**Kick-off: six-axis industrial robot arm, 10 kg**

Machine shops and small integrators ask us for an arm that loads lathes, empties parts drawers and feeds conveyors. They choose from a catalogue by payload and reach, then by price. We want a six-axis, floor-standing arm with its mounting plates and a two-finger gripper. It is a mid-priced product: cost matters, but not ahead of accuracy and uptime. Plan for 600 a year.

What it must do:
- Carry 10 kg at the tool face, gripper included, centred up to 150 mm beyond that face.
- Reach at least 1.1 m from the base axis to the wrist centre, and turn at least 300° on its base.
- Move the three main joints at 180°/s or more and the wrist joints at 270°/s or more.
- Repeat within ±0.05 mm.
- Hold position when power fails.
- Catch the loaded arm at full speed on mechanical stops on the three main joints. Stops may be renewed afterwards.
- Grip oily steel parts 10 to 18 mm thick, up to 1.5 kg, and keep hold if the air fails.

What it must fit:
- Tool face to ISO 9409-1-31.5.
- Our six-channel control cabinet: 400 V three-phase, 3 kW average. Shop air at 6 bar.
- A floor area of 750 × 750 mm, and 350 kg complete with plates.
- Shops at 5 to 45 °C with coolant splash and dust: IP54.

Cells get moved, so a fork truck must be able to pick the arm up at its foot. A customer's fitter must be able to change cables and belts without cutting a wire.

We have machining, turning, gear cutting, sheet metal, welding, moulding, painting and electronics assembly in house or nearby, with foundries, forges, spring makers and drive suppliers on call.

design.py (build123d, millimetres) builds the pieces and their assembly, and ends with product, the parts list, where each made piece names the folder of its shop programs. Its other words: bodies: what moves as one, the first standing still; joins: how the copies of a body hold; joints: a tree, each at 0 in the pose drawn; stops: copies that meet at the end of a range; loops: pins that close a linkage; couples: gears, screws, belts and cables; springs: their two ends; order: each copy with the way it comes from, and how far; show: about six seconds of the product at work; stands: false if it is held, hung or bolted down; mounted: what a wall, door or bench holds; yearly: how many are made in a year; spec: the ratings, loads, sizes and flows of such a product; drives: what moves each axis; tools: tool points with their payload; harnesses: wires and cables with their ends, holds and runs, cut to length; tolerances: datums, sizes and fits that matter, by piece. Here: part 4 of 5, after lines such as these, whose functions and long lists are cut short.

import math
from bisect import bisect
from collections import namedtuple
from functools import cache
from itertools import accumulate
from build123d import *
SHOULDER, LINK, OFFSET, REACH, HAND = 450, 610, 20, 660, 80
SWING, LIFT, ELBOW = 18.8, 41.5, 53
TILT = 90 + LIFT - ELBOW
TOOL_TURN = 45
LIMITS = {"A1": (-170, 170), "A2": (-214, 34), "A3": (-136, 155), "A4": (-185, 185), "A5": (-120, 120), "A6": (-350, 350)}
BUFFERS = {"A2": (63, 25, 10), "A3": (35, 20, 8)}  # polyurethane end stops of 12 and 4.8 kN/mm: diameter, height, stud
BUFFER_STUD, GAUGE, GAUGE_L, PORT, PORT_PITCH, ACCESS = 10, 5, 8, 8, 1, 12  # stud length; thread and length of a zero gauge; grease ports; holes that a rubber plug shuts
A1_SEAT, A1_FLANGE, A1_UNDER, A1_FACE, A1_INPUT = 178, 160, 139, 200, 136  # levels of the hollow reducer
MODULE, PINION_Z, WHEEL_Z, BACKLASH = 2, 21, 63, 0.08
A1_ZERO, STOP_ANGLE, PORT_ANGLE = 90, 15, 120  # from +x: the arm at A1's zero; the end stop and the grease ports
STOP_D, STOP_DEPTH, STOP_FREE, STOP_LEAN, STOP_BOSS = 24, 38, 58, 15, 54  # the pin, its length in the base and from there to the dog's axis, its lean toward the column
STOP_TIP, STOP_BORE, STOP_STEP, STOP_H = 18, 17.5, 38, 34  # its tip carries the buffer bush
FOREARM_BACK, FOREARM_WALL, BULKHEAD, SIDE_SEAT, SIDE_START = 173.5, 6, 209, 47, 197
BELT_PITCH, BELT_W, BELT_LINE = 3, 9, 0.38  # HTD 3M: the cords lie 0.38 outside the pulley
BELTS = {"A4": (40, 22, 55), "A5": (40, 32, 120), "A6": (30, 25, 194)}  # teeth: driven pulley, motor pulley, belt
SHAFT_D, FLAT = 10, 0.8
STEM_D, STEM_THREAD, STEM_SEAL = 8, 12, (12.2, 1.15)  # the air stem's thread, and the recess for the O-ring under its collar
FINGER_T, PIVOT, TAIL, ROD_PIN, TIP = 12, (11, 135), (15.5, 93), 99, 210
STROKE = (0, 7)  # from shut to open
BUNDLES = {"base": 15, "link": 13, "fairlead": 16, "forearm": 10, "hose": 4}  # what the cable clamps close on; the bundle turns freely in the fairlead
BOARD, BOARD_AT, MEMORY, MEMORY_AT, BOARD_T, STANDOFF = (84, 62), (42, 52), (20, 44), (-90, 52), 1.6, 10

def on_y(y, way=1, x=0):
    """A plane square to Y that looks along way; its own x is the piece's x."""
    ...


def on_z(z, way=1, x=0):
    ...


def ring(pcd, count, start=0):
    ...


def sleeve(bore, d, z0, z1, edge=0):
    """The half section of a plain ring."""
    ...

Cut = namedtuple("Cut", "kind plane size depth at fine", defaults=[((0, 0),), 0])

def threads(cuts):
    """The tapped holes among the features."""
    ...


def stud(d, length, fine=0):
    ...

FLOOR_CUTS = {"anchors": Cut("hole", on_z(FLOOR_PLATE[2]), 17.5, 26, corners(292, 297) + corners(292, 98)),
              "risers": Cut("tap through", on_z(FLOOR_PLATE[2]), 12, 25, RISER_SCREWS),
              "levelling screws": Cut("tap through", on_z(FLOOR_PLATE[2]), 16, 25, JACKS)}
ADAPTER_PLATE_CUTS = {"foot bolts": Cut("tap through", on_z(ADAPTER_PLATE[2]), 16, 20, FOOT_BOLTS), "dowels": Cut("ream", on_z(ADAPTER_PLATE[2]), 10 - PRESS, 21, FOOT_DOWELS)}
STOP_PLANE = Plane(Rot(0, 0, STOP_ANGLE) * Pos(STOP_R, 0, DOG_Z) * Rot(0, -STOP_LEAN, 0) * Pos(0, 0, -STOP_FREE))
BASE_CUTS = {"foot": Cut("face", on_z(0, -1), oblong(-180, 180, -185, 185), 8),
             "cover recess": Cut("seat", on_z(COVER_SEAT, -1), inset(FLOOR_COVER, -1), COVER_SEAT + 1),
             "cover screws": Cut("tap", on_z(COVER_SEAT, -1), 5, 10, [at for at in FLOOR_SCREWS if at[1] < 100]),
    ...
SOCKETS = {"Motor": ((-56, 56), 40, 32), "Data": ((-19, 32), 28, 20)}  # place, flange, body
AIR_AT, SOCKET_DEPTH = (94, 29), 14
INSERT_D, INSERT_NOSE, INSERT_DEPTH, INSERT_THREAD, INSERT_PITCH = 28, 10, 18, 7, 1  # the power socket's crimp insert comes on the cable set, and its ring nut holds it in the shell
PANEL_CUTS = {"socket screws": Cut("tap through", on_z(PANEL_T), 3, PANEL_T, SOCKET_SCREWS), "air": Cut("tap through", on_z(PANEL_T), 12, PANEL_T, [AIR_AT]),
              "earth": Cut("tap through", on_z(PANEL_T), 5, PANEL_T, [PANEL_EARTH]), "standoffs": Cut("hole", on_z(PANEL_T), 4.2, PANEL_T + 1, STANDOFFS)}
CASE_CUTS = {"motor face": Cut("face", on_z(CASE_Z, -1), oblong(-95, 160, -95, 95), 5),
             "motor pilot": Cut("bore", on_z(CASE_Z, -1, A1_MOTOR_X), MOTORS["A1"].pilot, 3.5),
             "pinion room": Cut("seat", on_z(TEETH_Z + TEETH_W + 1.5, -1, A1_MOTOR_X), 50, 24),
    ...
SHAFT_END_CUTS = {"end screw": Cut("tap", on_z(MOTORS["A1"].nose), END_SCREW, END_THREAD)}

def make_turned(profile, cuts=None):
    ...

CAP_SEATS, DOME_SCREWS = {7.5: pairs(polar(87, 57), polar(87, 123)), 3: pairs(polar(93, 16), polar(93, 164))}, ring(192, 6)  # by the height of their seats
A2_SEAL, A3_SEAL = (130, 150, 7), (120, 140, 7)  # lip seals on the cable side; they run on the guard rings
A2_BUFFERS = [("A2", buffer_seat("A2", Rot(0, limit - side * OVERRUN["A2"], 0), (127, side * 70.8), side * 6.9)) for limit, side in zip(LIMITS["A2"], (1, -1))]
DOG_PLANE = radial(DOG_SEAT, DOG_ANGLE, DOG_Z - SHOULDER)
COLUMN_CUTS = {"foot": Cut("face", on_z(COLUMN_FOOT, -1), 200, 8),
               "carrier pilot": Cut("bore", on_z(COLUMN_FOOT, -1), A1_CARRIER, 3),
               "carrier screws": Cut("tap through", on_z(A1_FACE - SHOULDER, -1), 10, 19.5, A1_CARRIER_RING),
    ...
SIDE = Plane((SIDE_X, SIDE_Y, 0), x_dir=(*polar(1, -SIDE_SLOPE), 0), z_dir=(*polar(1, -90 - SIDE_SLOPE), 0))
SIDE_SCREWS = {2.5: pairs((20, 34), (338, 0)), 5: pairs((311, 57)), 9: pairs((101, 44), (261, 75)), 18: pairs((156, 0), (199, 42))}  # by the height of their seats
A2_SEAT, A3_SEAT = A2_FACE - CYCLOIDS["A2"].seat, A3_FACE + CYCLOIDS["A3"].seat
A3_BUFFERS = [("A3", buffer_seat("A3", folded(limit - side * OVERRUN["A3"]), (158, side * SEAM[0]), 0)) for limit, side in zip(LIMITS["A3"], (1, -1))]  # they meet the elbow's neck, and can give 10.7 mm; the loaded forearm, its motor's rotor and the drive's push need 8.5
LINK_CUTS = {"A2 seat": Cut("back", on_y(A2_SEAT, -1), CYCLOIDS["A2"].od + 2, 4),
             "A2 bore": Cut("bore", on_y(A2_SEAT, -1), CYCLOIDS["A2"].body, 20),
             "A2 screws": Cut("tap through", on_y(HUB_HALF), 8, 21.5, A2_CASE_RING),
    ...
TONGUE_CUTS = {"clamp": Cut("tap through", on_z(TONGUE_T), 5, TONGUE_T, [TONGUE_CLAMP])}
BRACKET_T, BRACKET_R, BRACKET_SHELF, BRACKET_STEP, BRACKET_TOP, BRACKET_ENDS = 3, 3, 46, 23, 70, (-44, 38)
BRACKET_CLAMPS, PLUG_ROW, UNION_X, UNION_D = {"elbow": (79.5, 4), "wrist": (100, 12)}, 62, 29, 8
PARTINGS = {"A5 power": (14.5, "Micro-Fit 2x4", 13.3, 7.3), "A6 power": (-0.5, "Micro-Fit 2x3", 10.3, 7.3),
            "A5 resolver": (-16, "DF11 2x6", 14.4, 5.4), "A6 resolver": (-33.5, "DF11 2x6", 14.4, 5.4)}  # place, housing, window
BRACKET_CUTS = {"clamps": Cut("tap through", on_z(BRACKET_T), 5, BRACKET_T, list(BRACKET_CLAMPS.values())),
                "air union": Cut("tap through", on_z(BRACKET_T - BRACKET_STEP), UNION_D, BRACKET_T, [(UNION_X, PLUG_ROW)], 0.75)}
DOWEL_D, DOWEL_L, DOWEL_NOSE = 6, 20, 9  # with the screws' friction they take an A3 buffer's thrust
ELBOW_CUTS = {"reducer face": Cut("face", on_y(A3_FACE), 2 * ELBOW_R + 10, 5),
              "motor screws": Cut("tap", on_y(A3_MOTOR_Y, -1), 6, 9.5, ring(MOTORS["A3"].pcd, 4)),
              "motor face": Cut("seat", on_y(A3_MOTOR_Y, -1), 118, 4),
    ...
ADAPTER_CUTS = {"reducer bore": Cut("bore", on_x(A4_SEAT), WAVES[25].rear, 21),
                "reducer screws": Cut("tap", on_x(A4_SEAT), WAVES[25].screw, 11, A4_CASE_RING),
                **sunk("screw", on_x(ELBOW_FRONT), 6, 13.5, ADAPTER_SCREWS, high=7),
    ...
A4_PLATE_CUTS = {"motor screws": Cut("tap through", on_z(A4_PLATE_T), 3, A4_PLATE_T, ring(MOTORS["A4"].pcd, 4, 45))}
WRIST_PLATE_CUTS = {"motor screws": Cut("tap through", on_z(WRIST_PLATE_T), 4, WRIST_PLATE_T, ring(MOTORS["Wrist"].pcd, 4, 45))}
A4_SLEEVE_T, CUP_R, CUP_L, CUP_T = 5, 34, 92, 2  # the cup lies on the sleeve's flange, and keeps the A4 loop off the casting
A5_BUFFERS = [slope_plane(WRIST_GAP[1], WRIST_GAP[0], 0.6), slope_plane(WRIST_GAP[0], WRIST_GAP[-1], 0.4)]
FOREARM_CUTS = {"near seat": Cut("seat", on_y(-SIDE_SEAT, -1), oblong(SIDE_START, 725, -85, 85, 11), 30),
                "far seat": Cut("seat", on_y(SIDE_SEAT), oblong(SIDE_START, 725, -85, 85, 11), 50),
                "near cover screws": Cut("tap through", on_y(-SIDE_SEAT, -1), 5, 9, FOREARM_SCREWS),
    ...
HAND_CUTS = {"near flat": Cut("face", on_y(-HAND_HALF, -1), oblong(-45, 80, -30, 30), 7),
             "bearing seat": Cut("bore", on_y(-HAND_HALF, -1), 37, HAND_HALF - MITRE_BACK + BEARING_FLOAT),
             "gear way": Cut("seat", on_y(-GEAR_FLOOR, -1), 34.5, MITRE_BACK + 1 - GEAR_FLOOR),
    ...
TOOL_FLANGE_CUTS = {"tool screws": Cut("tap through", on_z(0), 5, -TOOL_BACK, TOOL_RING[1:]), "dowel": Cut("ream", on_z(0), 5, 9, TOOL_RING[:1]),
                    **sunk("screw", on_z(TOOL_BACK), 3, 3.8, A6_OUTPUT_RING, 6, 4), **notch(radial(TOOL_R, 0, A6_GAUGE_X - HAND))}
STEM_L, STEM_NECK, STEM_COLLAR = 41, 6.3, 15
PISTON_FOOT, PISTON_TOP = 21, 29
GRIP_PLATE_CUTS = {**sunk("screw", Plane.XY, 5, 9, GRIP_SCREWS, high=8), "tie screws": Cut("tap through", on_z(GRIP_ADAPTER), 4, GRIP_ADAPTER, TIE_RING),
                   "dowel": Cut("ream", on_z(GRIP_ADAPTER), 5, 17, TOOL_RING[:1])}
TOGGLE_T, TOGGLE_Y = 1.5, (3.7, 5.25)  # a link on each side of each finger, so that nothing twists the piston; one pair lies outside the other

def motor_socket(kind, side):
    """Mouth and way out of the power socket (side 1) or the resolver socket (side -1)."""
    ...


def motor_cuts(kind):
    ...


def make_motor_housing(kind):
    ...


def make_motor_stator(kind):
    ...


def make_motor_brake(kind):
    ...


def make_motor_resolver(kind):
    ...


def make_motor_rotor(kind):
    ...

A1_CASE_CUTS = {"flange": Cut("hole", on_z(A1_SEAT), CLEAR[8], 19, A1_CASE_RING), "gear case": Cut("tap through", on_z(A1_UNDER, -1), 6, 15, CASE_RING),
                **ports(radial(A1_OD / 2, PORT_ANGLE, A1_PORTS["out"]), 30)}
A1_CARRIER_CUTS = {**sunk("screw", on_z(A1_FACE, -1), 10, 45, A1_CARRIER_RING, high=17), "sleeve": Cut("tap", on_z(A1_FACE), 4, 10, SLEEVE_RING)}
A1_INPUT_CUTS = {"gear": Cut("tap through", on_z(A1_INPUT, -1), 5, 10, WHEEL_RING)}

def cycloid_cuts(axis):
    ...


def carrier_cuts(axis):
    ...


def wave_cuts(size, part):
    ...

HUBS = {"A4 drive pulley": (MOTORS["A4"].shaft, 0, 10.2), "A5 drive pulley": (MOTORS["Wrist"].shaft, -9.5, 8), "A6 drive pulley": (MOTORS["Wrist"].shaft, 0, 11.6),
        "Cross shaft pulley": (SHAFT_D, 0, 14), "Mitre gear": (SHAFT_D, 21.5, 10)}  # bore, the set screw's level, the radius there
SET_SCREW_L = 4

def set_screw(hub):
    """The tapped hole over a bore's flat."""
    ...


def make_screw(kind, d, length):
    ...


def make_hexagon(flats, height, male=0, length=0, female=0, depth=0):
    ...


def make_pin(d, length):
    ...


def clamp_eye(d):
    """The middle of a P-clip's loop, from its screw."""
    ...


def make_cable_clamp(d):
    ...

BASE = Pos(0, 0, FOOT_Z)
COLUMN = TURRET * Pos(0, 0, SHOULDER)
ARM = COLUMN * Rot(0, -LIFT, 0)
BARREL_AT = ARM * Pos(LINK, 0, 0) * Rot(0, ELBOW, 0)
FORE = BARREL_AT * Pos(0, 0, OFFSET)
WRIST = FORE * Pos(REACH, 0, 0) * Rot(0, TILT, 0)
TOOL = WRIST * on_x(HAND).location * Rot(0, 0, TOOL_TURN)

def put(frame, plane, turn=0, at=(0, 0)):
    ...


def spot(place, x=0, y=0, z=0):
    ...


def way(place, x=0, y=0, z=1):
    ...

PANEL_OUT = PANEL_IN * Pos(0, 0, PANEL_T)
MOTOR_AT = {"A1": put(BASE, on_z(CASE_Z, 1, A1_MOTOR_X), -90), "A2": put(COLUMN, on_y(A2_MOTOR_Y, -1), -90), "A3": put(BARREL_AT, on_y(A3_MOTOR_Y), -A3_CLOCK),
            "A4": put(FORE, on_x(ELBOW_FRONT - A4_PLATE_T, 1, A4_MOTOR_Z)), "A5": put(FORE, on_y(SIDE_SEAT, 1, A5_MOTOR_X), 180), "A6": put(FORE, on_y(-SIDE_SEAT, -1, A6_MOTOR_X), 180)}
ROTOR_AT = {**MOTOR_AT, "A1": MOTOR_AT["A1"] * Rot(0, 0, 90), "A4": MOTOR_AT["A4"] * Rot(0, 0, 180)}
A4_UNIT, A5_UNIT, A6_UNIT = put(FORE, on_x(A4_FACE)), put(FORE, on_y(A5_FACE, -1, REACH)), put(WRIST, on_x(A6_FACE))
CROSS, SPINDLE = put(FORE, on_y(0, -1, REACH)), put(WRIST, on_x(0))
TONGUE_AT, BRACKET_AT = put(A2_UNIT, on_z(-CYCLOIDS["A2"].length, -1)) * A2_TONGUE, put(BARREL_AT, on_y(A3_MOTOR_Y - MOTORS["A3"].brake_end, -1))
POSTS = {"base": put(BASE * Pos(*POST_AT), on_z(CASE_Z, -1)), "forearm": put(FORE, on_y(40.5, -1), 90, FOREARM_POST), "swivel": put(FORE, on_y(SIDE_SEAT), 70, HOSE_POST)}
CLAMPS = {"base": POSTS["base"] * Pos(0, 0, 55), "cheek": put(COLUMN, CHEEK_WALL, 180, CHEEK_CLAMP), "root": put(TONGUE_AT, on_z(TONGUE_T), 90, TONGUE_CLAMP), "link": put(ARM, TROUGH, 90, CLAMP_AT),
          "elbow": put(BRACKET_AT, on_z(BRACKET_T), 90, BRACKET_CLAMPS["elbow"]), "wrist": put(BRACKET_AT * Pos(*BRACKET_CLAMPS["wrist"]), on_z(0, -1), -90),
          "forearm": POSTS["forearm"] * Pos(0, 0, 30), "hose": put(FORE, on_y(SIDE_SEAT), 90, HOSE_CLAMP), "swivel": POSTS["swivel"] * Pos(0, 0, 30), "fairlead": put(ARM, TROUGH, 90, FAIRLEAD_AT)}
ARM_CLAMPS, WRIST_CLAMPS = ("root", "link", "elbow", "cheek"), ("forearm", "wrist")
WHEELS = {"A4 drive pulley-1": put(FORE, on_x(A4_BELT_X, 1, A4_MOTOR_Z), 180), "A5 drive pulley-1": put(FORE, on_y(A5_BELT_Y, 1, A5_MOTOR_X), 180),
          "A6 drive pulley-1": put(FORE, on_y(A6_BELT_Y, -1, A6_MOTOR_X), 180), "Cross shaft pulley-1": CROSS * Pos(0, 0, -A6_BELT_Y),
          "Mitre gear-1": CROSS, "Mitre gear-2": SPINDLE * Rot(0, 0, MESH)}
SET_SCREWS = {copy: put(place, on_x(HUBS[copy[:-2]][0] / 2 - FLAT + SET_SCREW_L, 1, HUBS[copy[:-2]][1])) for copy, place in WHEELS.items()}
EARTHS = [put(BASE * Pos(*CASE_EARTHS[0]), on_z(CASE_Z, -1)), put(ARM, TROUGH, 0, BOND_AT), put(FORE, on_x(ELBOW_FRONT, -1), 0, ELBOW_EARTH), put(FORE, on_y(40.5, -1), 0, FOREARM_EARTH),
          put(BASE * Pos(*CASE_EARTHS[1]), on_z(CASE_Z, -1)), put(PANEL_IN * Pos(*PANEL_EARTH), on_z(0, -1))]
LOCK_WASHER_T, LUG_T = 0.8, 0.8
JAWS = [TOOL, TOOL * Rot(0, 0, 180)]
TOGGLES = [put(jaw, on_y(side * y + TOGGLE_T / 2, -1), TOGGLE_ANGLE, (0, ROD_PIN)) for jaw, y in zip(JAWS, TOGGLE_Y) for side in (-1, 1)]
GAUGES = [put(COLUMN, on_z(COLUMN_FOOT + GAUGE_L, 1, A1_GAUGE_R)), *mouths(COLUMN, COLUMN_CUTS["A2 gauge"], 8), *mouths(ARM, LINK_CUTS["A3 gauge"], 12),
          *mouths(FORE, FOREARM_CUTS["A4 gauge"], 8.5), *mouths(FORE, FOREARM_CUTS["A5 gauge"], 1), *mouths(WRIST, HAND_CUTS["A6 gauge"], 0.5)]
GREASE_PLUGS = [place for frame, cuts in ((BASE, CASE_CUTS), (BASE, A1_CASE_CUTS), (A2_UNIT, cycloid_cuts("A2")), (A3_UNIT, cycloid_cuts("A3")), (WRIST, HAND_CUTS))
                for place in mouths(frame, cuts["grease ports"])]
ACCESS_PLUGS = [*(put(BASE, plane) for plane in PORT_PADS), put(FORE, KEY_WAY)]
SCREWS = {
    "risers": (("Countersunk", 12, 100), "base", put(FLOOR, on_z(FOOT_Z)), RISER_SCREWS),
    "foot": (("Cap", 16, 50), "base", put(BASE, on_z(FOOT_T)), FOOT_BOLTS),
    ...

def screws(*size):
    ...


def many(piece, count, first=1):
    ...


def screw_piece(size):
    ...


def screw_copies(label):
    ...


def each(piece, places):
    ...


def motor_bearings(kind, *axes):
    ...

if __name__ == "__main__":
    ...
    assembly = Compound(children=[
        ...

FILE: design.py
        *each(make_pin(4, 12), [*(put(jaw, on_y(FINGER_T / 2, -1), 0, TAIL) for jaw in JAWS), put(TOOL, on_y(FINGER_T / 2, -1), 0, (0, ROD_PIN))]),  # Toggle pin
        POSTS["base"] * make_hexagon(10, 55, 5, 8, 5, 12),  # Long clamp post-1
        *each(make_hexagon(10, 30, 5, 6, 5, 12), [POSTS["forearm"], POSTS["swivel"]]),  # Short clamp post
        CLAMPS["base"] * make_cable_clamp(BUNDLES["base"]),  # Base cable clamp-1
        *each(make_cable_clamp(BUNDLES["link"]), [CLAMPS[name] for name in ARM_CLAMPS]),  # Arm cable clamp
        CLAMPS["fairlead"] * make_cable_clamp(BUNDLES["fairlead"]),  # Cable fairlead-1
        *each(make_cable_clamp(BUNDLES["forearm"]), [CLAMPS[name] for name in WRIST_CLAMPS]),  # Wrist cable clamp
        *each(make_cable_clamp(BUNDLES["hose"]), [CLAMPS["hose"], CLAMPS["swivel"]]),  # Hose cable clamp
        *each(make_turned(sleeve(5.3, 10, 0, LOCK_WASHER_T)), EARTHS),  # Earth lock washer
        *each(make_screw("Button", 5, 8), [place * Pos(0, 0, LOCK_WASHER_T + LUG_T) for place in EARTHS[:-1]]),  # Earth screw
        EARTHS[-1] * Pos(0, 0, LOCK_WASHER_T + LUG_T) * make_screw("Button", 5, 6),  # Panel earth screw-1
        MOTOR_AT["A1"] * make_motor_housing("A1"),  # A1 motor housing-1
        MOTOR_AT["A1"] * make_motor_stator("A1"),  # A1 motor stator-1
        MOTOR_AT["A1"] * make_motor_brake("A1"),  # A1 motor brake-1
        MOTOR_AT["A1"] * make_motor_resolver("A1"),  # A1 motor resolver-1
        ROTOR_AT["A1"] * make_motor_rotor("A1"),  # A1 motor rotor-1
        *motor_bearings("A1", "A1"),  # A1 motor bearing

        MOTOR_AT["A2"] * make_motor_housing("A2"),  # A2 motor housing-1
        MOTOR_AT["A2"] * make_motor_stator("A2"),  # A2 motor stator-1
        MOTOR_AT["A2"] * make_motor_brake("A2"),  # A2 motor brake-1
        MOTOR_AT["A2"] * make_motor_resolver("A2"),  # A2 motor resolver-1
        ROTOR_AT["A2"] * make_motor_rotor("A2"),  # A2 motor rotor-1
        *motor_bearings("A2", "A2"),  # A2 motor bearing
        MOTOR_AT["A3"] * make_motor_housing("A3"),  # A3 motor housing-1
        MOTOR_AT["A3"] * make_motor_stator("A3"),  # A3 motor stator-1
        MOTOR_AT["A3"] * make_motor_brake("A3"),  # A3 motor brake-1
        MOTOR_AT["A3"] * make_motor_resolver("A3"),  # A3 motor resolver-1
        ROTOR_AT["A3"] * make_motor_rotor("A3"),  # A3 motor rotor-1
        *motor_bearings("A3", "A3"),  # A3 motor bearing
        MOTOR_AT["A4"] * make_motor_housing("A4"),  # A4 motor housing-1
        MOTOR_AT["A4"] * make_motor_stator("A4"),  # A4 motor stator-1
        MOTOR_AT["A4"] * make_motor_brake("A4"),  # A4 motor brake-1
        MOTOR_AT["A4"] * make_motor_resolver("A4"),  # A4 motor resolver-1
        ROTOR_AT["A4"] * make_motor_rotor("A4"),  # A4 motor rotor-1
        *motor_bearings("A4", "A4"),  # A4 motor bearing
        *each(make_motor_housing("Wrist"), [MOTOR_AT["A5"], MOTOR_AT["A6"]]),  # Wrist motor housing
        *each(make_motor_stator("Wrist"), [MOTOR_AT["A5"], MOTOR_AT["A6"]]),  # Wrist motor stator
        *each(make_motor_brake("Wrist"), [MOTOR_AT["A5"], MOTOR_AT["A6"]]),  # Wrist motor brake
        *each(make_motor_resolver("Wrist"), [MOTOR_AT["A5"], MOTOR_AT["A6"]]),  # Wrist motor resolver
        *each(make_motor_rotor("Wrist"), [MOTOR_AT["A5"], MOTOR_AT["A6"]]),  # Wrist motor rotor
        *motor_bearings("Wrist", "A5", "A6"),  # Wrist motor bearing
        *screws("Button", 3, 8),  # Button screw M3x8 with thread lock
        *screws("Button", 3, 14),  # Button screw M3x14 with thread lock
        *screws("Button", 3, 16),  # Button screw M3x16 with thread lock
        *screws("Button", 4, 6),  # Button screw M4x6 with thread lock
        *screws("Button", 4, 8),  # Button screw M4x8 with thread lock
        *screws("Button", 4, 10),  # Button screw M4x10 with thread lock
        *screws("Button", 5, 8),  # Button screw M5x8 with thread lock
        *screws("Button", 5, 10),  # Button screw M5x10 with thread lock
        *screws("Button", 5, 12),  # Button screw M5x12 with thread lock
        *screws("Cap", 3, 8),  # Cap screw M3x8 with thread lock
        *screws("Cap", 3, 10),  # Cap screw M3x10 with thread lock
        *screws("Cap", 3, 12),  # Cap screw M3x12 with thread lock
        *screws("Cap", 3, 14),  # Cap screw M3x14 with thread lock
        *screws("Cap", 4, 10),  # Cap screw M4x10 with thread lock
        *screws("Cap", 4, 12),  # Cap screw M4x12 with thread lock
        *screws("Cap", 4, 16),  # Cap screw M4x16 with thread lock
        *screws("Cap", 4, 25),  # Cap screw M4x25 with thread lock
        *screws("Cap", 4, 55),  # Cap screw M4x55 with thread lock
        *screws("Cap", 4, 60),  # Cap screw M4x60 with thread lock
        *screws("Cap", 5, 16),  # Cap screw M5x16 with thread lock
        *screws("Cap", 5, 20),  # Cap screw M5x20 with thread lock
        *screws("Cap", 5, 25),  # Cap screw M5x25 with thread lock
        *screws("Cap", 6, 16),  # Cap screw M6x16 with thread lock
        *screws("Cap", 6, 25),  # Cap screw M6x25 with thread lock
        *screws("Cap", 6, 35),  # Cap screw M6x35 with thread lock
        *screws("Cap", 8, 20),  # Cap screw M8x20 with thread lock
        *screws("Cap", 8, 25),  # Cap screw M8x25 with thread lock
        *screws("Cap", 8, 35),  # Cap screw M8x35 with thread lock
        *screws("Cap", 10, 25),  # Cap screw M10x25 with thread lock
        *screws("Cap", 10, 30),  # Cap screw M10x30
        *screws("Cap", 10, 60),  # Cap screw M10x60 with thread lock
        *screws("Cap", 16, 50),  # Cap screw M16x50
        *screws("Countersunk", 6, 16),  # Countersunk screw M6x16 with thread lock
        *screws("Countersunk", 12, 100),  # Countersunk screw M12x100
        *screws("Washer head", 5, 10),  # Washer head screw M5x10 with thread lock
        *screws("Washer head", 5, 12),  # Washer head screw M5x12 with thread lock
        *screws("Washer head", 5, 16),  # Washer head screw M5x16 with thread lock
        *screws("Washer head", 5, 25),  # Washer head screw M5x25 with thread lock
        *screws("Washer head", 6, 12),  # Washer head screw M6x12 with thread lock
        *screws("Washer head", 6, 16),  # Washer head screw M6x16 with thread lock
    ])

# ---------------------------------------------------------------- pieces
ORANGE, BLACK = "#f57c14 paint", "#26282a paint"
STEEL, CAST, ALLOY, NITRILE, ACETAL = "mild steel S235", "aluminium A356", "aluminium 6061-T6", "rubber NBR", "acetal (POM)"
MADE = {
    "Floor plate": (STEEL, BLACK, FLOOR_CUTS), "Riser bar": (STEEL, BLACK, {}), "Adapter plate": (STEEL, BLACK, ADAPTER_PLATE_CUTS),
    "Fork frame": (STEEL, BLACK, {}), "Fork loop": (STEEL, BLACK, {}), "Base": ("ductile iron", BLACK, BASE_CUTS), "Floor cover": (STEEL, "zinc steel", {}),
    "Connector panel": ("aluminium 5052-H32", BLACK, PANEL_CUTS), "Resolver board": ("FR4", "green plastic", {}), "Memory board": ("FR4", "green plastic", {}),
    "Centre gear": ("case-hardening steel 16MnCr5", "bright steel", {}), "Pinion": ("case-hardening steel 16MnCr5", "bright steel", {}),
    "Gear case": ("cast iron", "grey paint", CASE_CUTS), "Column": ("ductile iron", ORANGE, COLUMN_CUTS), "Link arm": (CAST, ORANGE, LINK_CUTS),
    "Elbow housing": (CAST, ORANGE, ELBOW_CUTS), "Forearm adapter": (ALLOY, ORANGE, ADAPTER_CUTS), "Forearm": (CAST, ORANGE, FOREARM_CUTS),
    **{name: (CAST, ORANGE, {}) for name in ("Shoulder cap", "Motor dome", "Link cover", "Elbow cap", "A5 belt cover", "A6 belt cover")},
    **{name: (NITRILE, "black rubber", {}) for name in ("Panel gasket", "Cap gasket", "Dome gasket", "Link gasket", "Elbow gasket", "Hatch gasket")},
    **{name: ("foam", "black foam", {}) for name in ("A5 cover gasket", "A6 cover gasket")},  # closed-cell nitrile
    **{name: (ACETAL, "white plastic", {}) for name in ("A1 cable sleeve", "A4 cable sleeve", "A4 cable cup")},
    **{name: (ALLOY, "aluminium", {}) for name in ("A2 guard ring", "A3 guard ring", "A2 seal ring")},
    **{name: ("steel C45", "blackened steel", {}) for name in ("A2 centring bush", "A3 centring bush", "Cross shaft", "A6 input shaft")},
    "Cable tongue": (STEEL, "zinc steel", TONGUE_CUTS), "A4 motor plate": (STEEL, "zinc steel", A4_PLATE_CUTS), "Wrist motor plate": (STEEL, "zinc steel", WRIST_PLATE_CUTS),
    "Bearing carrier": (ALLOY, "aluminium", {}), "Tilting housing": (ALLOY, ORANGE, HAND_CUTS), "Tool flange": ("alloy steel 42CrMo4", "blackened steel", TOOL_FLANGE_CUTS),
    "Air pipe": ("stainless steel 304", "stainless steel", {}), "Gripper adapter": (ALLOY, ORANGE, GRIP_PLATE_CUTS), "Gripper cylinder": (ALLOY, ORANGE, {}),
    "Gripper piston": ("stainless steel 303", "stainless steel", {}), "Return spring": ("spring steel", "spring steel", {}), "Gripper clevis": (ALLOY, ORANGE, {}),
    "Gripper finger": ("structural steel S355", ORANGE, {}), "Toggle link": ("structural steel S355", "blackened steel", {}),
    "Hatch cover": (STEEL, ORANGE, {}), "A1 stop dog": ("alloy steel 42CrMo4", "blackened steel", {}), "A1 stop pin": ("structural steel S355", "blackened steel", {}),
    "Plug bracket": (STEEL, "zinc steel", BRACKET_CUTS), "Glide pad": ("PET", "white plastic", {}), "Pinion washer": ("alloy steel 42CrMo4", "blackened steel", {}),
}
PIECES = {name: {"folder": name.lower().replace(" ", "_"), "material": material, "finish": finish, "threads": threads(cuts)} for name, (material, finish, cuts) in MADE.items()}
PIECES["Air stem"] = {"folder": "air_stem", "material": "brass C360", "finish": "brass", "threads": stud(STEM_D, STEM_THREAD) + threads({"end": Cut("tap", on_z(STEM_L), 5, 6)})}


def buy(name, sold_as, material=None, finish=None, grams=None, tapped=None, **more):
    given = {"bought": sold_as, "material": material, "finish": finish, "grams": grams, "threads": tapped, **more}
    PIECES[name] = {key: value for key, value in given.items() if value}


for kind, rating, grams in (("A1", "130 mm flat, 1.8 kW, 4 N m, brake 6 N m", 4900), ("A2", "130 mm flat, 2.4 kW, 5.5 N m, brake 9 N m", 5400), ("A3", "90 mm flat, 1.1 kW, 2.4 N m, brake 3 N m", 2200),
                            ("A4", "42 mm, 230 W, 0.46 N m, brake 0.5 N m", 530), ("Wrist", "60 mm, 200 W, 0.64 N m, brake 1.3 N m", 1150)):
    sold_as = f"AC servo motor {rating}, 400 V, 6000 rpm, with shaft seal, resolver and temperature sensor"
    for part, material, finish, share in (("housing", "aluminium", "black paint", 0.2), ("stator", "electrical steel", "copper", 0.38), ("rotor", "steel", "bright steel", 0.24),
                                          ("brake", "steel", "zinc steel", 0.13), ("resolver", "steel", "brass", 0.03), ("bearing", "bearing steel", "bright steel", 0.01)):
        buy(f"{kind} motor {part}", sold_as, material, finish, round(grams * share), threads(motor_cuts(kind)) if part == "housing" else None)
PIECES["A1 motor rotor"]["threads"] = threads(SHAFT_END_CUTS)
for name, sold_as, grams, cuts in (
        ("A1", "cycloidal reducer, hollow, 190 mm, 40 to 1, 490 N m, with angular contact output bearings", (4700, 4500, 700), (A1_CASE_CUTS, A1_CARRIER_CUTS, A1_INPUT_CUTS)),
        ("A2", "cycloidal reducer 183 mm, 120 to 1, 600 N m, with angular contact output bearings", (4000, 4700, 250), (cycloid_cuts("A2"), carrier_cuts("A2"), {})),
        ("A3", "cycloidal reducer 133 mm, 100 to 1, 245 N m, with angular contact output bearings", (1850, 1850, 130), (cycloid_cuts("A3"), carrier_cuts("A3"), {})),
        ("A4", "strain wave reducer, flat hollow unit 25, 50 to 1, 39 N m, bore 21, with heavy crossed roller bearing 64 x 100 x 13 for 450 N m", (920, 400, 110), [wave_cuts(25, p) for p in ("case", "output", "input")]),
        ("Wrist", "strain wave reducer, flat hollow unit 20, 80 to 1, 34 N m, bore 21, with crossed roller bearing", (440, 140, 100), [wave_cuts(20, p) for p in ("case", "output", "input")]),
        ("A6", "strain wave reducer, flat hollow unit 17, 50 to 1, 16 N m, bore 17, with crossed roller bearing", (230, 125, 75), [wave_cuts(17, p) for p in ("case", "output", "input")])):
    for part, weight, cut in zip(("case", "output", "input"), grams, cuts):
        buy(f"{name} reducer {part}", sold_as, "alloy steel", "grey steel" if part == "case" else "bright steel", weight, threads(cut))
for size in {group[0]: 0 for group in SCREWS.values()}:
    standard = {"Cap": "ISO4762", "Button": "ISO7380", "Countersunk": "ISO10642"}.get(size[0])
    if standard:
        buy(screw_piece(size), f"{standard} M{size[1]}x{size[2]}", finish="blackened steel")
    else:
        buy(screw_piece(size), f"button head socket screw M{size[1]}x{size[2]} with captive large washer", "steel", "blackened steel", tapped=stud(*size[1:]))
for axis, (_, small, teeth) in BELTS.items():
    buy(f"{axis} belt", f"timing belt HTD 3M, 9 wide, endless, {teeth * BELT_PITCH} long", "rubber", "black rubber", round(teeth * 0.06), flexible=True)
    buy(f"{axis} drive pulley", f"timing pulley HTD 3M, {small} teeth, 9 mm belt, D-bore {HUBS[f'{axis} drive pulley'][0]}", "aluminium", "aluminium", 11,
        threads(set_screw(f"{axis} drive pulley")))
for name, number in (("Hand", "6805"), ("Gear", "6800"), ("Pulley", "6900")):
    buy(f"{name} bearing inner ring", f"BEARING {number}")
    buy(f"{name} bearing outer ring", f"BEARING {number}")
for name, size in (("A1", "50x65x7"), ("A2", "19x35x7"), ("A3", "14x26x7")):
    buy(f"{name} lip seal", f"radial shaft seal {size} FKM", "rubber FKM", "brown rubber")
for name, size in (("A2", A2_SEAL), ("A3", A3_SEAL)):
    buy(f"{name} cheek lip seal", "radial shaft seal {}x{}x{} NBR, greased".format(*size), NITRILE, "black rubber")
for name, size in (("A1", "152x2"), ("A2", "148x2"), ("A3", "106x2"), ("A2 bush", "47x1.5"), ("A3 bush", "33x1.5"), ("Stem", "9x1.5"), ("Pipe", "3.7x1.5"), ("Tool", "5x2"), ("Piston", "49.5x3")):
    buy(f"{name} O ring", f"O-ring {size} NBR", NITRILE, "black rubber")
for name, place in (("Base", "base"), ("Arm", "link"), ("Wrist", "forearm"), ("Hose", "hose")):
    buy(f"{name} cable clamp", f"cushioned loop clamp for a {BUNDLES[place]} mm bundle, M5", "steel", "zinc steel")
for name, length, nose in (("Long", 55, 8), ("Short", 30, 6)):
    buy(f"{name} clamp post", f"hexagon standoff M5x{length}, male and female", "steel", "zinc steel", tapped=stud(5, nose) + threads({"end": Cut("tap", on_z(length), 5, 12)}))
for name, (d, height, screw) in BUFFERS.items():
    buy(f"{name} stop buffer", f"polyurethane stop buffer {d} x {height}, 95 Shore A, stud M{screw}x{BUFFER_STUD}", "TPU", "#f07c1c plastic", tapped=stud(screw, BUFFER_STUD))
buy("A1 stop buffer", f"polyurethane buffer bush {STOP_D} x {STOP_BORE} x {STOP_H}, 92 Shore A", "TPU", "black plastic")
buy("A5 stop buffer", "push-in polyurethane buffer 18 x 2.5, for a 6 mm hole", "rubber", "#e08a2a plastic")
buy("Gasket washer", "ISO7089 M5", finish="blackened steel")
buy("Driven pulley", "timing pulley HTD 3M, 40 teeth, 9 mm belt, for a 34 mm input hub", "aluminium", "aluminium", 24)
buy("Cross shaft pulley", "timing pulley HTD 3M, 30 teeth, 9 mm belt, D-bore 10", "aluminium", "aluminium", 18, threads(set_screw("Cross shaft pulley")))
buy("Mitre gear", "bevel gear module 1.25, 24 teeth, 1 to 1, hardened and lapped, D-bore 10", "hardened steel", "bright steel", 36, threads(set_screw("Mitre gear")))
buy("Mitre shim", f"shim washer {SHAFT_D} x 13, from a set of 0.1 to 1 in steps of 0.05", "spring steel", "bright steel")
buy("Set screw", f"ISO4026 M3x{SET_SCREW_L}", finish="blackened steel")  # set with thread lock; the D-bores carry the torque
buy("Earth screw", "ISO7380 M5x8", finish="zinc steel")
buy("Panel earth screw", "ISO7380 M5x6", finish="zinc steel")
buy("Earth lock washer", "serrated lock washer M5, DIN 6798 A", "spring steel", "zinc steel")
buy("Levelling screw", "ISO4017 M16x50", finish="blackened steel")
buy("Lock nut", "ISO4032 M16", finish="blackened steel")
buy("Foot dowel", "ISO2338 10x24")
buy("Foot diamond pin", "diamond locating pin 10 x 24, shank p6", "hardened steel", "bright steel")
buy("Dowel", f"ISO2338 {DOWEL_D}x{DOWEL_L}")
buy("Diamond pin", f"diamond locating pin {DOWEL_D} x {DOWEL_L}, shank p6", "hardened steel", "bright steel")
buy("Tool diamond pin", "diamond locating pin 5 x 24, shank p6", "hardened steel", "bright steel")
buy("Pivot pin", "hardened dowel pin 5 m6 x 26, steel, ISO 8734", "hardened steel, 60 HRC", "ground steel")
buy("Toggle pin", "hardened dowel pin 4 m6 x 12, steel, ISO 8734", "hardened steel, 60 HRC", "ground steel")
buy("Breather", "breather vent M12", "steel", "blackened steel", 60, stud(12, 12))
buy("Zero gauge", f"mastering gauge cartridge M{GAUGE}x{GAUGE_L} with sprung plunger", "steel", "blackened steel", 1, stud(GAUGE, GAUGE_L - 1))
buy("Grease plug", "taper screw plug DIN906 M8x1, steel, hexagon socket 4", "steel", "zinc steel", 2.5, stud(PORT, PORT, PORT_PITCH))
INSERT_NUT = {"d": SOCKETS["Motor"][2], "pitch": INSERT_PITCH, "from": [0, 0, INSERT_THREAD - SOCKET_DEPTH], "to": [0, 0, -SOCKET_DEPTH]}
buy("Power socket", "circular panel connector, shell 24 for a rear insert, with flange gasket and plug", "zinc", "blackened steel", 200, [{"male": True, **INSERT_NUT}])
buy("Power insert", "crimp insert for shell 24, 28 contacts 600 V 16 A and 12 of 5 A, earth bonded to the shell, with ring nut", "PA6-GF30", "black plastic", 40, [{"male": False, **INSERT_NUT}])
buy("Air union", f"bulkhead push-in union M{UNION_D}x0.75 for 4 mm hose", "brass", "nickel", 8, stud(UNION_D, 6, 0.75))
buy("Data socket", "circular panel connector M17, 6 contacts, 60 V 3 A, with flange gasket and plug", "zinc", "blackened steel", 80)
buy("Air coupling", "bulkhead air coupling M12 with push-in fitting for 4 mm hose", "brass", "blackened steel", 70, stud(12, 8))
buy("Swivel elbow", "rotary push-in elbow M5 with sealing ring, for 4 mm hose", "brass", "nickel", 7)
buy("Swivel stud", "rotary push-in elbow M5 with sealing ring, for 4 mm hose", "brass", "nickel", 3, stud(5, 4))
buy("Cable fairlead", f"nylon loop clip {BUNDLES['fairlead']} mm, M5", "PA6", "white plastic")
buy("Cable grip bush", f"slit rubber cable grommet 28 x {BUNDLES['base']} x 16", NITRILE, "black rubber")
buy("Board standoff", f"STANDOFF M3x{STANDOFF}")
for name in ("Hub plug", "Access plug"):
    buy(name, f"rubber blanking plug for a {ACCESS} mm hole", NITRILE, "black rubber")

# ---------------------------------------------------------------- what moves, and how
MOTOR_OF = {"A1": ("A1", 1), "A2": ("A2", 1), "A3": ("A3", 1), "A4": ("A4", 1), "A5": ("Wrist", 1), "A6": ("Wrist", 2)}
REDUCER_OF = {"A1": ("A1", 1), "A2": ("A2", 1), "A3": ("A3", 1), "A4": ("A4", 1), "A5": ("Wrist", 1), "A6": ("A6", 1)}


def one(*pieces):
    return [f"{piece}-1" for piece in pieces]


def motor(axis, part):
    return "{0} motor {2}-{1}".format(*MOTOR_OF[axis], part)


def motor_case(axis):
    kind, number = MOTOR_OF[axis]
    return [motor(axis, part) for part in ("housing", "stator", "brake", "resolver")] + many(f"{kind} motor bearing", 2, 2 * number - 1)


def whole_motor(axis):
    return [*motor_case(axis), motor(axis, "rotor")]


def reducer(axis, part):
    return "{0} reducer {2}-{1}".format(*REDUCER_OF[axis], part)


def whole_reducer(axis):
    return [reducer(axis, part) for part in ("case", "output", "input")]


def bearing(name):
    return one(f"{name} bearing inner ring", f"{name} bearing outer ring")


def earth_screw(number):
    return [f"Earth lock washer-{number}", f"Earth screw-{number}" if number < len(EARTHS) else "Panel earth screw-1"]


BODIES = {
    "base": one("Base"),
    "column": [*one("Column", "A1 cable sleeve", "Cable grip bush", "Cap gasket", "Shoulder cap", "Dome gasket", "Motor dome", "A2 guard ring", "A2 centring bush", "A2 bush O ring", "A2 lip seal",
                    "A1 stop dog"), *many("A2 stop buffer", 2), *many("Zero gauge", 2), "Arm cable clamp-4", reducer("A1", "output"), reducer("A2", "output"), *motor_case("A2")],
    "link arm": [*one("Link arm", "A2 O ring", "A3 O ring", "A2 seal ring", "A2 cheek lip seal", "Link gasket", "Link cover", "Glide pad", "Elbow gasket", "Elbow cap", "A3 guard ring", "Cable tongue",
                      "Cable fairlead"),
                 *many("Arm cable clamp", 2), *many("A3 stop buffer", 2), *many("Grease plug", 4, 3), "Zero gauge-3", *earth_screw(2), reducer("A2", "case"), reducer("A3", "case")],
    "elbow": [*one("Elbow housing", "A3 cheek lip seal", "A3 centring bush", "A3 bush O ring", "A3 lip seal", "Forearm adapter", "A4 motor plate", "A4 belt", "Hatch gasket", "Hatch cover",
                   "Dowel", "Diamond pin", "Plug bracket", "Air union"), "Arm cable clamp-3", "Wrist cable clamp-2", *earth_screw(3), reducer("A3", "output"), reducer("A4", "case"),
              *motor_case("A3"), *motor_case("A4")],
    "forearm": [*one("Forearm", "A4 cable sleeve", "A4 cable cup", "A5 belt", "A6 belt", "A5 cover gasket", "A5 belt cover", "A6 cover gasket", "A6 belt cover", "Hub plug", "Bearing carrier",
                     "Hand bearing inner ring", "Gear bearing outer ring", "Pulley bearing outer ring", "Swivel elbow", "Wrist cable clamp"),
                *many("Short clamp post", 2), *many("Hose cable clamp", 2), *many("Wrist motor plate", 2), *many("A5 stop buffer", 2), *many("Gasket washer", 16), *many("Zero gauge", 2, 4),
                "Access plug-3", *earth_screw(4), reducer("A4", "output"), reducer("A5", "case"), *motor_case("A5"), *motor_case("A6")],
    "hand": [*one("Tilting housing", "Hand bearing outer ring", "Air pipe", "Air stem", "Stem O ring", "Swivel stud"), "Zero gauge-6", "Grease plug-7", reducer("A5", "output"), reducer("A6", "case")],
    "flange": [*one("Tool flange", "Gripper adapter", "Gripper cylinder", "Pipe O ring", "Tool O ring", "Return spring", "Gripper clevis", "Tool diamond pin"), *many("Pivot pin", 2),
               reducer("A6", "output")],
    "piston": [*one("Gripper piston", "Piston O ring"), "Toggle pin-3"],
    **{f"finger {k}": [f"Gripper finger-{k}", f"Toggle pin-{k}"] for k in (1, 2)},
    **{f"toggle {k}": [f"Toggle link-{k}"] for k in range(1, 5)},
    "A1 input": [reducer("A1", "input"), "Centre gear-1"], "A1 rotor": [motor("A1", "rotor"), *one("Pinion", "Pinion washer")],
    "A2 rotor": [motor("A2", "rotor"), reducer("A2", "input")], "A3 rotor": [motor("A3", "rotor"), reducer("A3", "input")],
    "A4 input": [reducer("A4", "input"), "Driven pulley-1"], "A4 rotor": [motor("A4", "rotor"), "A4 drive pulley-1"],
    "A5 input": [reducer("A5", "input"), "Driven pulley-2"], "A5 rotor": [motor("A5", "rotor"), "A5 drive pulley-1"],
    "A6 input": [reducer("A6", "input"), "A6 input shaft-1", "Mitre gear-2", "Mitre shim-2"], "A6 rotor": [motor("A6", "rotor"), "A6 drive pulley-1"],
    "cross shaft": one("Cross shaft", "Mitre gear", "Mitre shim", "Cross shaft pulley", "Gear bearing inner ring", "Pulley bearing inner ring"),
}
for label, (_, body, _, _) in SCREWS.items():
    BODIES[body] += screw_copies(label)
for number, wheel in enumerate(WHEELS, 1):
    next(copies for copies in BODIES.values() if wheel in copies).append(f"Set screw-{number}")


def hinge(name, on, moves, place, now=0):
    joint = {"name": name, "type": "hinge", "on": on, "moves": moves, "at": spot(place), "axis": way(place)}
    return {**joint, "range": [limit - now for limit in LIMITS[name]]} if name in LIMITS else joint


JOINTS = [
    hinge("A1", "base", "column", BASE * Pos(0, 0, A1_SEAT), SWING - A1_ZERO),
    hinge("A2", "column", "link arm", put(COLUMN, on_y(A2_SEAT)), -LIFT),
    hinge("A3", "link arm", "elbow", put(BARREL_AT, on_y(A3_SEAT)), ELBOW),
    hinge("A4", "elbow", "forearm", A4_UNIT),
    hinge("A5", "forearm", "hand", put(WRIST, on_y(0)), TILT),
    hinge("A6", "hand", "flange", A6_UNIT, TOOL_TURN),
    hinge("A1 input", "base", "A1 input", BASE * Pos(0, 0, A1_INPUT)), hinge("A4 input", "elbow", "A4 input", A4_UNIT),
    hinge("A5 input", "forearm", "A5 input", put(FORE, on_y(SIDE_SEAT, 1, REACH))), hinge("A6 input", "hand", "A6 input", A6_UNIT),
    hinge("cross shaft", "hand", "cross shaft", CROSS),  # its bearings sit in the forearm, on the A5 axis; its angle is counted from the hand, as the mitre gears see it
    *(hinge(f"{axis} rotor", on, f"{axis} rotor", MOTOR_AT[axis]) for axis, on in zip(MOTOR_AT, ("base", "column", "elbow", "elbow", "forearm", "forearm"))),
    {"name": "grip", "type": "slide", "on": "flange", "moves": "piston", "at": spot(TOOL, z=PISTON_TOP), "axis": way(TOOL), "range": STROKE},
    *(hinge(f"finger {k}", "flange", f"finger {k}", put(jaw, on_y(0, -1), 0, PIVOT)) for k, jaw in enumerate(JAWS, 1)),
    *(hinge(f"toggle {k}", "piston", f"toggle {k}", place * Pos(0, 0, TOGGLE_T / 2)) for k, place in enumerate(TOGGLES, 1)),
]
COUPLES = [
    *({"follows": f"{axis} {fast}", "drive": axis, "ratio": ratio, "between": [reducer(axis, "input"), reducer(axis, slow)], "unit": True}
      for axis, fast, slow, ratio in (("A1", "input", "output", -40), ("A2", "rotor", "case", 120), ("A3", "rotor", "case", 100),
                                      ("A4", "input", "output", -50), ("A5", "input", "output", -80), ("A6", "input", "output", -50))),
    {"follows": "A1 rotor", "drive": "A1 input", "ratio": -WHEEL_Z / PINION_Z, "between": one("Pinion", "Centre gear")},
    {"follows": "cross shaft", "drive": "A6 input", "ratio": -1, "between": many("Mitre gear", 2)},
    *({"follows": f"{axis} rotor", "drive": drive, "between": [f"{axis} drive pulley-1", pulley], "belt": f"{axis} belt-1"}
      for axis, drive, pulley in (("A4", "A4 input", "Driven pulley-1"), ("A5", "A5 input", "Driven pulley-2"), ("A6", "cross shaft", "Cross shaft pulley-1"))),
]
JOINS = [
    *([f"Fork loop-{k}", f"Fork frame-{(k + 1) // 2}", "weld"] for k in range(1, 5)),  # MAG fillets along both sides
    *([copy, "Forearm-1", "glue"] for copy in one("A5 cover gasket", "A6 cover gasket")),
    [*one("Glide pad", "Link cover"), "glue"],  # self-adhesive
    [*one("Air stem", "Tilting housing"), "glue"],  # thread lock, against the swivel's drag
    *([*one(a, b), "press"] for a, b in (
        ("A1 lip seal", "Gear case"), ("A2 lip seal", "A2 centring bush"), ("A3 lip seal", "A3 centring bush"), ("Cable grip bush", "A1 cable sleeve"), ("Hub plug", "A6 belt cover"),
        ("A2 seal ring", "Link arm"), ("A2 cheek lip seal", "A2 seal ring"), ("A3 cheek lip seal", "Elbow housing"), ("Air pipe", "Tilting housing"),
        ("A1 stop pin", "Base"), ("A1 stop buffer", "A1 stop pin"), ("A1 stop dog", "Column"),
        ("Hand bearing inner ring", "Bearing carrier"),  # inner rings are light transition fits, drawn size on size
        ("Gear bearing inner ring", "Cross shaft"), ("Gear bearing outer ring", "Bearing carrier"), ("Pulley bearing inner ring", "Cross shaft"),
        ("Pulley bearing outer ring", "Bearing carrier"))),
    *([copy, into, "press"] for copies, into in (
        (one("Foot dowel", "Foot diamond pin"), "Adapter plate-1"), (many("Board standoff", 6), "Connector panel-1"), ([*many("A5 stop buffer", 2), "Access plug-3"], "Forearm-1"), (many("Access plug", 2), "Base-1"),
        (one("Dowel", "Diamond pin"), "Forearm adapter-1"), (["Tool diamond pin-1"], "Gripper adapter-1"), (many("Pivot pin", 2), "Gripper clevis-1"),
        (["Toggle pin-1"], "Gripper finger-1"), (["Toggle pin-2"], "Gripper finger-2"), (["Toggle pin-3"], "Gripper piston-1")) for copy in copies),
]

# ---------------------------------------------------------------- order of assembly
UP, DOWN, FAR, NEAR, AHEAD, BACK, OUT = way(BASE), -way(BASE), way(ARM, 0, 1, 0), way(ARM, 0, -1, 0), way(FORE, 1, 0, 0), way(FORE, -1, 0, 0), way(TOOL)
FRONT = way(PANEL_OUT)


def step(copies, side=None, travel=60):
    copies = copies if isinstance(copies, list) else [copies if copies.startswith("@") or copies[-1].isdigit() else f"{copies}-1"]
    return {"put": copies} if side is None else {"put": copies, "from": side, "travel": travel}


def fasten(label, travel=0, then=None, which=slice(None)):
    """then: the second move of screws that go in through a window."""
    size, _, place, _ = SCREWS[label]
    copies, travel = screw_copies(label)[which], travel or size[2] + 2
    return step(copies, way(place), travel) if then is None else {"put": copies, "path": [way(place) * travel, then]}


def group(name, *steps):
    return {"group": name, "steps": list(steps)}


def insert(piece, places, *numbers):
    """Copies that go into their holes, each along its own axis."""
    return [step(f"{piece}-{k}", way(places[k - 1]), 30) for k in numbers]


def earthing(number):
    return [step(copy, way(EARTHS[number - 1]), 14) for copy in earth_screw(number)]


def mount(wheel, side):
    """A pulley or gear, and its set screw."""
    return step(wheel, side), step(f"Set screw-{list(WHEELS).index(wheel) + 1}", way(SET_SCREWS[wheel]), 14)


def belt(axis):
    """An endless belt is laid over its pulleys while the motor is loose, and tensioned by sliding it; "wound" is"""
    return {"put": one(f"{axis} belt"), "in_place": "wound"}


def belt_motor(axis, plate):
    side = way(MOTOR_AT[axis])
    return group(f"{axis} motor", step(whole_motor(axis)), step(plate, side), fasten(f"{axis} motor", 110), *mount(f"{axis} drive pulley-1", side))


ORDER = [
    step("Base"), *(step(piece, way(put(BASE, STOP_PLANE))) for piece in ("A1 stop pin", "A1 stop buffer")),
    *(group(f"{axis} reducer", step(whole_reducer(axis)), step(f"{axis} O ring", side), *insert("Grease plug", GREASE_PLUGS, *plugs))
      for axis, side, plugs in (("A1", UP, [2]), ("A2", FAR, [3, 4]), ("A3", NEAR, [5, 6]))),
    step("@A1 reducer", DOWN, 220), fasten("A1 case"), step("A1 cable sleeve", UP, 110), fasten("A1 sleeve"),
    group("column", step("Column"), step("A1 stop dog", way(put(COLUMN, DOG_PLANE))), *insert("Zero gauge", GAUGES, 1, 2),
          *insert("A2 stop buffer", [put(COLUMN, plane) for _, plane in A2_BUFFERS], 1, 2)),
    step("@column", UP), fasten("A1 carrier"), step("Centre gear", DOWN, 150), fasten("centre gear"),

    group("gear case", step("Gear case"), step("A1 lip seal", UP), *insert("Grease plug", GREASE_PLUGS, 1), step("Long clamp post", DOWN)),
    step("@gear case", DOWN, 160), fasten("gear case"),  # liquid gasket closes the faces of centre gear, gear case and motor; it is not drawn
    group("A1 motor", step(whole_motor("A1")), step("Pinion", UP), step("Pinion washer", UP), fasten("pinion")),  # 8 N m, with the pinion held by its teeth
    step("@A1 motor", DOWN, 150), fasten("A1 motor"), *insert("Access plug", ACCESS_PLUGS, 1, 2),
    group("seal ring", step("A2 seal ring"), step("A2 cheek lip seal", NEAR)),
    group("link arm", step("Link arm"), step("@A2 reducer", NEAR, 110), fasten("A2 case"), step("@seal ring", NEAR), *insert("Zero gauge", GAUGES, 3), step("@A3 reducer", FAR, 80), fasten("A3 case"),
          *insert("A3 stop buffer", [put(ARM, plane) for _, plane in A3_BUFFERS], 1, 2)),
    # Link arm and elbow go between their cheeks with 1 mm to spare on each side; the bush's lead-in finds the axis, and the screws draw the faces together.
    {"put": ["@link arm"], "path": [NEAR, UP * 240]}, group("A2 bush", step("A2 centring bush"), step("A2 bush O ring", NEAR), step("A2 lip seal", FAR)), step("@A2 bush", FAR), fasten("A2 carrier"),
    step(whole_motor("A2"), FAR, 100), fasten("A2 motor"), step("A2 guard ring", NEAR, 70), fasten("A2 guard"),
    group("elbow", step("Elbow housing"), step("A3 cheek lip seal", NEAR)), {"put": ["@elbow"], "path": [NEAR, way(ARM, 1, 0, 0) * 200]},
    group("A3 bush", step("A3 centring bush"), step("A3 bush O ring", FAR), step("A3 lip seal", NEAR)), step("@A3 bush", NEAR, 160), fasten("A3 carrier"), step(whole_motor("A3"), NEAR, 180), fasten("A3 motor"),
    step("A3 guard ring", NEAR), fasten("A3 guard"),
    step("Cable grip bush", DOWN, 240), step("Base cable clamp", DOWN), fasten("base clamp"), *earthing(1), *earthing(5),
    {"put": ["Arm cable clamp-4"], "path": [NEAR * 4, UP * 50, NEAR * 60]}, fasten("cheek clamp", 50),
    group("root clamp", step("Cable tongue"), step("Arm cable clamp-1", NEAR), fasten("root clamp")), {"put": ["@root clamp"], "path": [way(ARM, -1, 0, 0) * 75, NEAR * 100]}, fasten("A2 tongue"),
    step("Arm cable clamp-2", way(CLAMPS["link"])), fasten("link clamp"), step("Cable fairlead", NEAR), fasten("fairlead clamp"), *earthing(2),
    group("plug bracket", step("Plug bracket"), step("Air union", NEAR), step("Arm cable clamp-3", NEAR), fasten("elbow clamp")),
    {"put": ["@plug bracket"], "path": [AHEAD * 80, way(FORE, 0, 0, -1) * 5, AHEAD * 130]}, fasten("plug bracket"),
    belt_motor("A4", "A4 motor plate"),
    group("A4 drive", step("Forearm adapter"), step(one("Dowel", "Diamond pin"), BACK), step(whole_reducer("A4"), AHEAD), fasten("A4 case"), step("Driven pulley-1", BACK), fasten("A4 pulley"),
          belt("A4"), step("@A4 motor", BACK), fasten("A4 plate"), *earthing(3)),
    step("@A4 drive", AHEAD, 120), fasten("adapter"),
    group("forearm", step("Forearm"), *(step(f"A5 stop buffer-{k}", way(put(FORE, plane)), 15) for k, plane in enumerate(A5_BUFFERS, 1)), *insert("Zero gauge", GAUGES, 4, 5)),
    step("@forearm", AHEAD), fasten("A4 output", 30, NEAR * 100), {"put": one("A4 cable sleeve"), "path": [AHEAD * 70, NEAR * 80]},
    {"put": one("A4 cable cup"), "path": [AHEAD * 15, NEAR * 100]}, fasten("A4 sleeve", CUP_L + 20, NEAR * 100), *insert("Access plug", ACCESS_PLUGS, 3),
    {"put": ["Wrist cable clamp-2"], "path": [way(FORE, 13, 0, 5) * 14, FAR * 90]}, {"put": screw_copies("wrist clamp"), "path": [FAR * 25, way(FORE, 1, 0, 1) * 18, FAR * 70]},  # through the hatch
    *earthing(4), step("Short clamp post-1", NEAR, 100), step("Wrist cable clamp-1", NEAR, 80), fasten("forearm clamp"),
    step("Hose cable clamp-1", FAR), fasten("hose clamp"), step("Short clamp post-2", FAR), step("Hose cable clamp-2", FAR), fasten("swivel clamp"),
    group("A6 unit", step(whole_reducer("A6")), step("A6 input shaft", -OUT), fasten("A6 shaft"), step("Mitre shim-2", -OUT), *mount("Mitre gear-2", -OUT)),
    group("flange", step("Tool flange"), step("Pipe O ring", -OUT)),
    group("hand", step("Tilting housing"), step("Air pipe", OUT, 90), step("@A6 unit", OUT, 80), fasten("A6 case"), step("@flange", OUT), fasten("tool flange"),
          *insert("Zero gauge", GAUGES, 6), *insert("Grease plug", GREASE_PLUGS, 7)),
    step("@hand", AHEAD, 110), step(whole_reducer("A5"), FAR), fasten("A5 case"), fasten("A5 output"),
    group("cross shaft", step("Bearing carrier"), step(bearing("Gear"), FAR), step(bearing("Pulley"), NEAR), step(bearing("Hand"), FAR), step("Cross shaft", NEAR), step("Mitre shim-1", FAR), *mount("Mitre gear-1", FAR)),
    step("@cross shaft", NEAR), fasten("bearing carrier"), *mount("Cross shaft pulley-1", NEAR), step("Stem O ring", FAR), step("Air stem", FAR), step(one("Swivel stud", "Swivel elbow"), FAR),
    step("Driven pulley-2", FAR), fasten("A5 pulley"),
    belt_motor("A5", "Wrist motor plate-1"), step("@A5 motor", FAR, 110), belt("A5"), fasten("A5 plate"),
    belt_motor("A6", "Wrist motor plate-2"), step("@A6 motor", NEAR, 110), belt("A6"), fasten("A6 plate"),
    group("panel", step("Connector panel"), step(many("Board standoff", 6), FRONT), step(one("Power socket", "Data socket", "Air coupling"), FRONT), fasten("sockets"), *earthing(6),
          step(one("Resolver board", "Memory board"), -FRONT), fasten("resolver board"), fasten("memory board"), step("Power insert", -FRONT)),
    step("Panel gasket", FRONT), step("@panel", FRONT), fasten("panel"), step("Floor cover", DOWN), fasten("floor cover"),
    step("Cap gasket", NEAR), step("Shoulder cap", NEAR), *(fasten(f"shoulder cap {seat}") for seat in CAP_SEATS),
    step("Dome gasket", FAR, 90), step("Motor dome", FAR, 90), fasten("motor dome"),
    group("link cover", step("Link cover"), step("Glide pad", -way(put(ARM, SIDE)))), step("Link gasket", NEAR), step("@link cover", way(put(ARM, SIDE))), *(fasten(f"link cover {seat}") for seat in SIDE_SCREWS),
    step("Elbow gasket", FAR), step("Elbow cap", FAR), fasten("elbow cap"),
    *({"put": one(piece), "path": [FAR * 5.4, AHEAD * 14, FAR * 70]} for piece in ("Hatch gasket", "Hatch cover")), fasten("hatch"),
    step("A5 cover gasket", FAR), step(many("Gasket washer", 8), FAR), step("A5 belt cover", FAR), fasten("A5 cover"),
    step("A6 cover gasket", NEAR), step(many("Gasket washer", 8, 9), NEAR), step("A6 belt cover", NEAR), fasten("A6 cover"), step("Hub plug", NEAR),
    group("plates", step("Floor plate"), step(many("Riser bar", 2), UP), step("Adapter plate", UP), fasten("risers"), step(one("Foot dowel", "Foot diamond pin"), UP),
          step(many("Lock nut", 6), UP), step(many("Levelling screw", 6), UP)),
    step("@plates", DOWN), fasten("foot", 60, Vector(200, 0, 0), slice(0, 4, 3)), fasten("foot", 60, Vector(-200, 0, 0), slice(1, 3)),
    *(s for k in (1, 2) for s in (group(f"fork {k}", step(f"Fork frame-{k}"), step(many("Fork loop", 2, 2 * k - 1), UP)), step(f"@fork {k}", UP, 150))), fasten("frames"),
    step("Breather", UP, 25), fasten("box"),
    group("gripper adapter", step("Gripper adapter"), step("Tool diamond pin-1", -OUT)), step("@gripper adapter", OUT), fasten("gripper"),
    *(group(f"finger {k}", step(f"Gripper finger-{k}"), step(f"Toggle pin-{k}", way(jaw, 0, -1, 0)), step(f"Toggle link-{2 * k - 1}", way(jaw, 0, -1, 0)),
            step(f"Toggle link-{2 * k}", way(jaw, 0, 1, 0))) for k, jaw in enumerate(JAWS, 1)),
    group("cylinder", step("Gripper cylinder"), step("Tool O ring", -OUT), group("piston", step("Gripper piston"), step("Piston O ring", -OUT)), step("@piston", OUT)),
    step("@cylinder", OUT), step("Return spring", OUT, 90), step("Gripper clevis", OUT, 90), fasten("gripper ties"),  # the ties bite before the spring does, and draw it up
    *(step(f"@finger {k}", way(jaw, 1, 0, 0)) for k, jaw in enumerate(JAWS, 1)), step("Toggle pin-3", way(TOOL, 0, 1, 0), 40), step(many("Pivot pin", 2), way(TOOL, 0, 1, 0), 40),
]

# ---------------------------------------------------------------- wiring
# The cabinet holds the six drives, the brake outputs and the stop circuit, which removes torque and drops the brakes. It feeds the arm through the connector panel:
#   400 V drive outputs -> the power socket's outer ring of 16 A contacts -> U, V, W of each motor: A1 3.5 A, A2 4.5 A, A3 2.2 A, A4 to A6 0.5 A; three times that for seconds
#   protective earth -> its middle ring, which parts the phases from the brakes -> each motor's frame, and an earth screw each in base, link arm, elbow and forearm; a strap from base to panel
#   24 V brake outputs -> its small inner contacts -> each brake: 0.3 to 0.9 A
#   24 V, 0.3 A -> data socket -> resolver board (12 V, 5 V, 3.3 V) -> three screened pairs to each resolver, two wires to each winding sensor; RS-422 back to the cabinet
#   3.3 V, 5 mA from the resolver board -> memory board
#   air, 6 bar, from a valve at the cabinet -> air coupling -> hose -> swivel on A5 -> air stem -> air pipe on A6 -> gripper cylinder, which it opens
# All that lies in the arm's bundle is insulated for 600 V. Each screen has a contact of its own, and reaches the earthed panel through the board's screws.
DATA_NETS, MEMORY_NETS = ["+24V", "GND", "TX+", "TX-", "RX-", "RX+"], ["+3V3", "SDA", "SCL", "GND"]
FEEDS = {"A1": ("1 mm2", 3.5, 0.8), "A2": ("1 mm2", 4.5, 0.9), "A3": ("0.5 mm2", 2.2, 0.5), **{axis: ("AWG24", 0.5, 0.3) for axis in BELTS}}  # wire, motor amps, brake amps
COLOURS = ["white", "brown", "green", "yellow", "grey", "pink", "blue", "red"]
PLUGGED_AFTER = {"A4": "adapter", "A5": "A5 plate", "A6": "A6 plate"}
FIRST_EARTH, FIRST_BRAKE, CONTACTS = 19, 29, 40  # 18 phases and 10 earths take the large contacts, 12 brake leads the small ones
BONDS = {"earth.1": 1.5, "link bond.1": 1, "elbow bond.1": 1, "A5 power.7": 0.75}  # where each link's earth wire ends, and its mm2; the forearm's goes on in the wrist's cable set


def resolver_nets(number):
    return [f"EXC{number}", "EXC-", *(f"{winding}{number}{pole}" for winding in ("SIN", "COS") for pole in "+-"), f"TEMP{number}", "GND", *["SCREEN"] * 3]


def motor_plug(axis, side):
    place = put(MOTOR_AT[axis], motor_socket(MOTOR_OF[axis][0], side))
    housing = "DF11 2x6" if side < 0 else "Mini-Fit 2x3" if axis in ("A1", "A2") else "Micro-Fit 2x3"
    return {"on": motor(axis, "housing"), "by": housing, "at": spot(place), "out": way(place), "row": way(place, 1, 0, 0), "keyed": "by its branch's length and label",
            **({"after": screw_copies(PLUGGED_AFTER[axis])[-1]} if axis in PLUGGED_AFTER else {})}


def motor_plugs(*axes):
    return {f"{axis} {name}": motor_plug(axis, side) for axis in axes for name, side in (("power", 1), ("resolver", -1))}


def inputs(*axes):
    return {f"{axis} input": {"board": "Resolver board-1", "ref": f"J{axis[1]}", "keyed": "by its axis label"} for axis in axes}


def parting(name, out, mate):
    """One half of a plug pair on the bracket in the elbow."""
    x, housing, *_ = PARTINGS[name]
    return {"on": "Plug bracket-1", "by": housing, "at": spot(BRACKET_AT, x, PLUG_ROW, BRACKET_T / 2 - BRACKET_STEP), "out": out, "row": AHEAD, "keyed": "by its axis label", "mates": mate}


def resolver_cables(axis):
    """Excitation, sine and cosine each have a twisted and screened pair."""
    cores = [[net, str(pin), str(pin), colour, 0.05] for pin, (net, colour) in enumerate(zip(resolver_nets(axis[1]), COLOURS + ["black"] * 3), 1)]  # black: the screen, in a sleeve
    return [{"kind": "2x0.08 screened PTFE torsion robot cable 600 V", "d": 2.3, "from": f"{axis} input", "to": f"{axis} resolver", "cores": [*cores[2 * k:2 * k + 2], cores[8 + k]]} for k in range(3)]


def sensor_wires(axis):
    return [[resolver_nets(axis[1])[pin - 1], f"{axis} input.{pin}", f"{axis} resolver.{pin}", f"AWG28 PTFE flex 600 V {COLOURS[pin - 1]}", 0.01] for pin in (7, 8)]


def motor_wires(axis, feed=None):
    """From the power socket, or pin for pin from a plug."""
    size, amps, brake = FEEDS[axis]
    k = int(axis[1]) - 1
    cores = [("U", 3 * k + 1, size, "black", amps), ("V", 3 * k + 2, size, "brown", amps), ("W", 3 * k + 3, size, "grey", amps), ("PE", FIRST_EARTH + k, size, "green-yellow", 0),
             ("BRAKE+", FIRST_BRAKE + 2 * k, "AWG24", "red", brake), ("BRAKE-", FIRST_BRAKE + 2 * k + 1, "AWG24", "blue", brake)]
    return [[net if net == "PE" else f"{axis} {net}", f"{feed}.{pin}" if feed else f"power.{contact}", f"{axis} power.{pin}", f"{gauge} PTFE flex 600 V {colour}", load]
            for pin, (net, contact, gauge, colour, load) in enumerate(cores, 1)]


def earth_wire(start, end, mm2):
    return ["PE", start, end, f"{mm2} mm2 PTFE flex 600 V green-yellow"]


def lug(number, out):
    place = EARTHS[number - 1]
    return {"on": earth_screw(number)[1], "by": "ring M5", "at": spot(place, z=LOCK_WASHER_T), "out": out, "row": way(place), "after": earth_screw(number)[1]}


def clamped(copy, name, bundle):
    return {"by": copy, "at": spot(CLAMPS[name], *clamp_eye(bundle)), "along": way(CLAMPS[name], 0, 1, 0), "after": screw_copies(f"{name} clamp")[0]}


def behind_panel(copy, at, depth, by, **more):
    return {"on": copy, "by": by, "at": spot(PANEL_OUT, *at, -depth), "out": -FRONT, **more}


def sleeved(*via):
    return {"via": list(via), "cover": "sleeve"}


def braided(*via):
    return {"via": list(via), "cover": "braid"}


def contacts(name, *rings):
    (u, v), _, _ = SOCKETS[name]
    return {str(pin): spot(PANEL_OUT, u + at[0], v + at[1], -SOCKET_DEPTH) for pin, at in enumerate((at for pcd, count in rings for at in ring(pcd, count)), 1)}


MOVING, WRIST_AXES = list(FEEDS)[1:], ("A5", "A6")
HARNESSES = [
    # Both cable sets are crimped, housed and tested on the bench, and come out again without a cut. Every run over a joint is in greased braid; sleeves, guard rings, fairlead, pad and cup take its rubbing.
    # The arm's set is drawn up from the base, housings first and one behind the other; its bush and clamps then go round it.
    {"name": "Arm", "after": screw_copies("A3 guard")[-1],
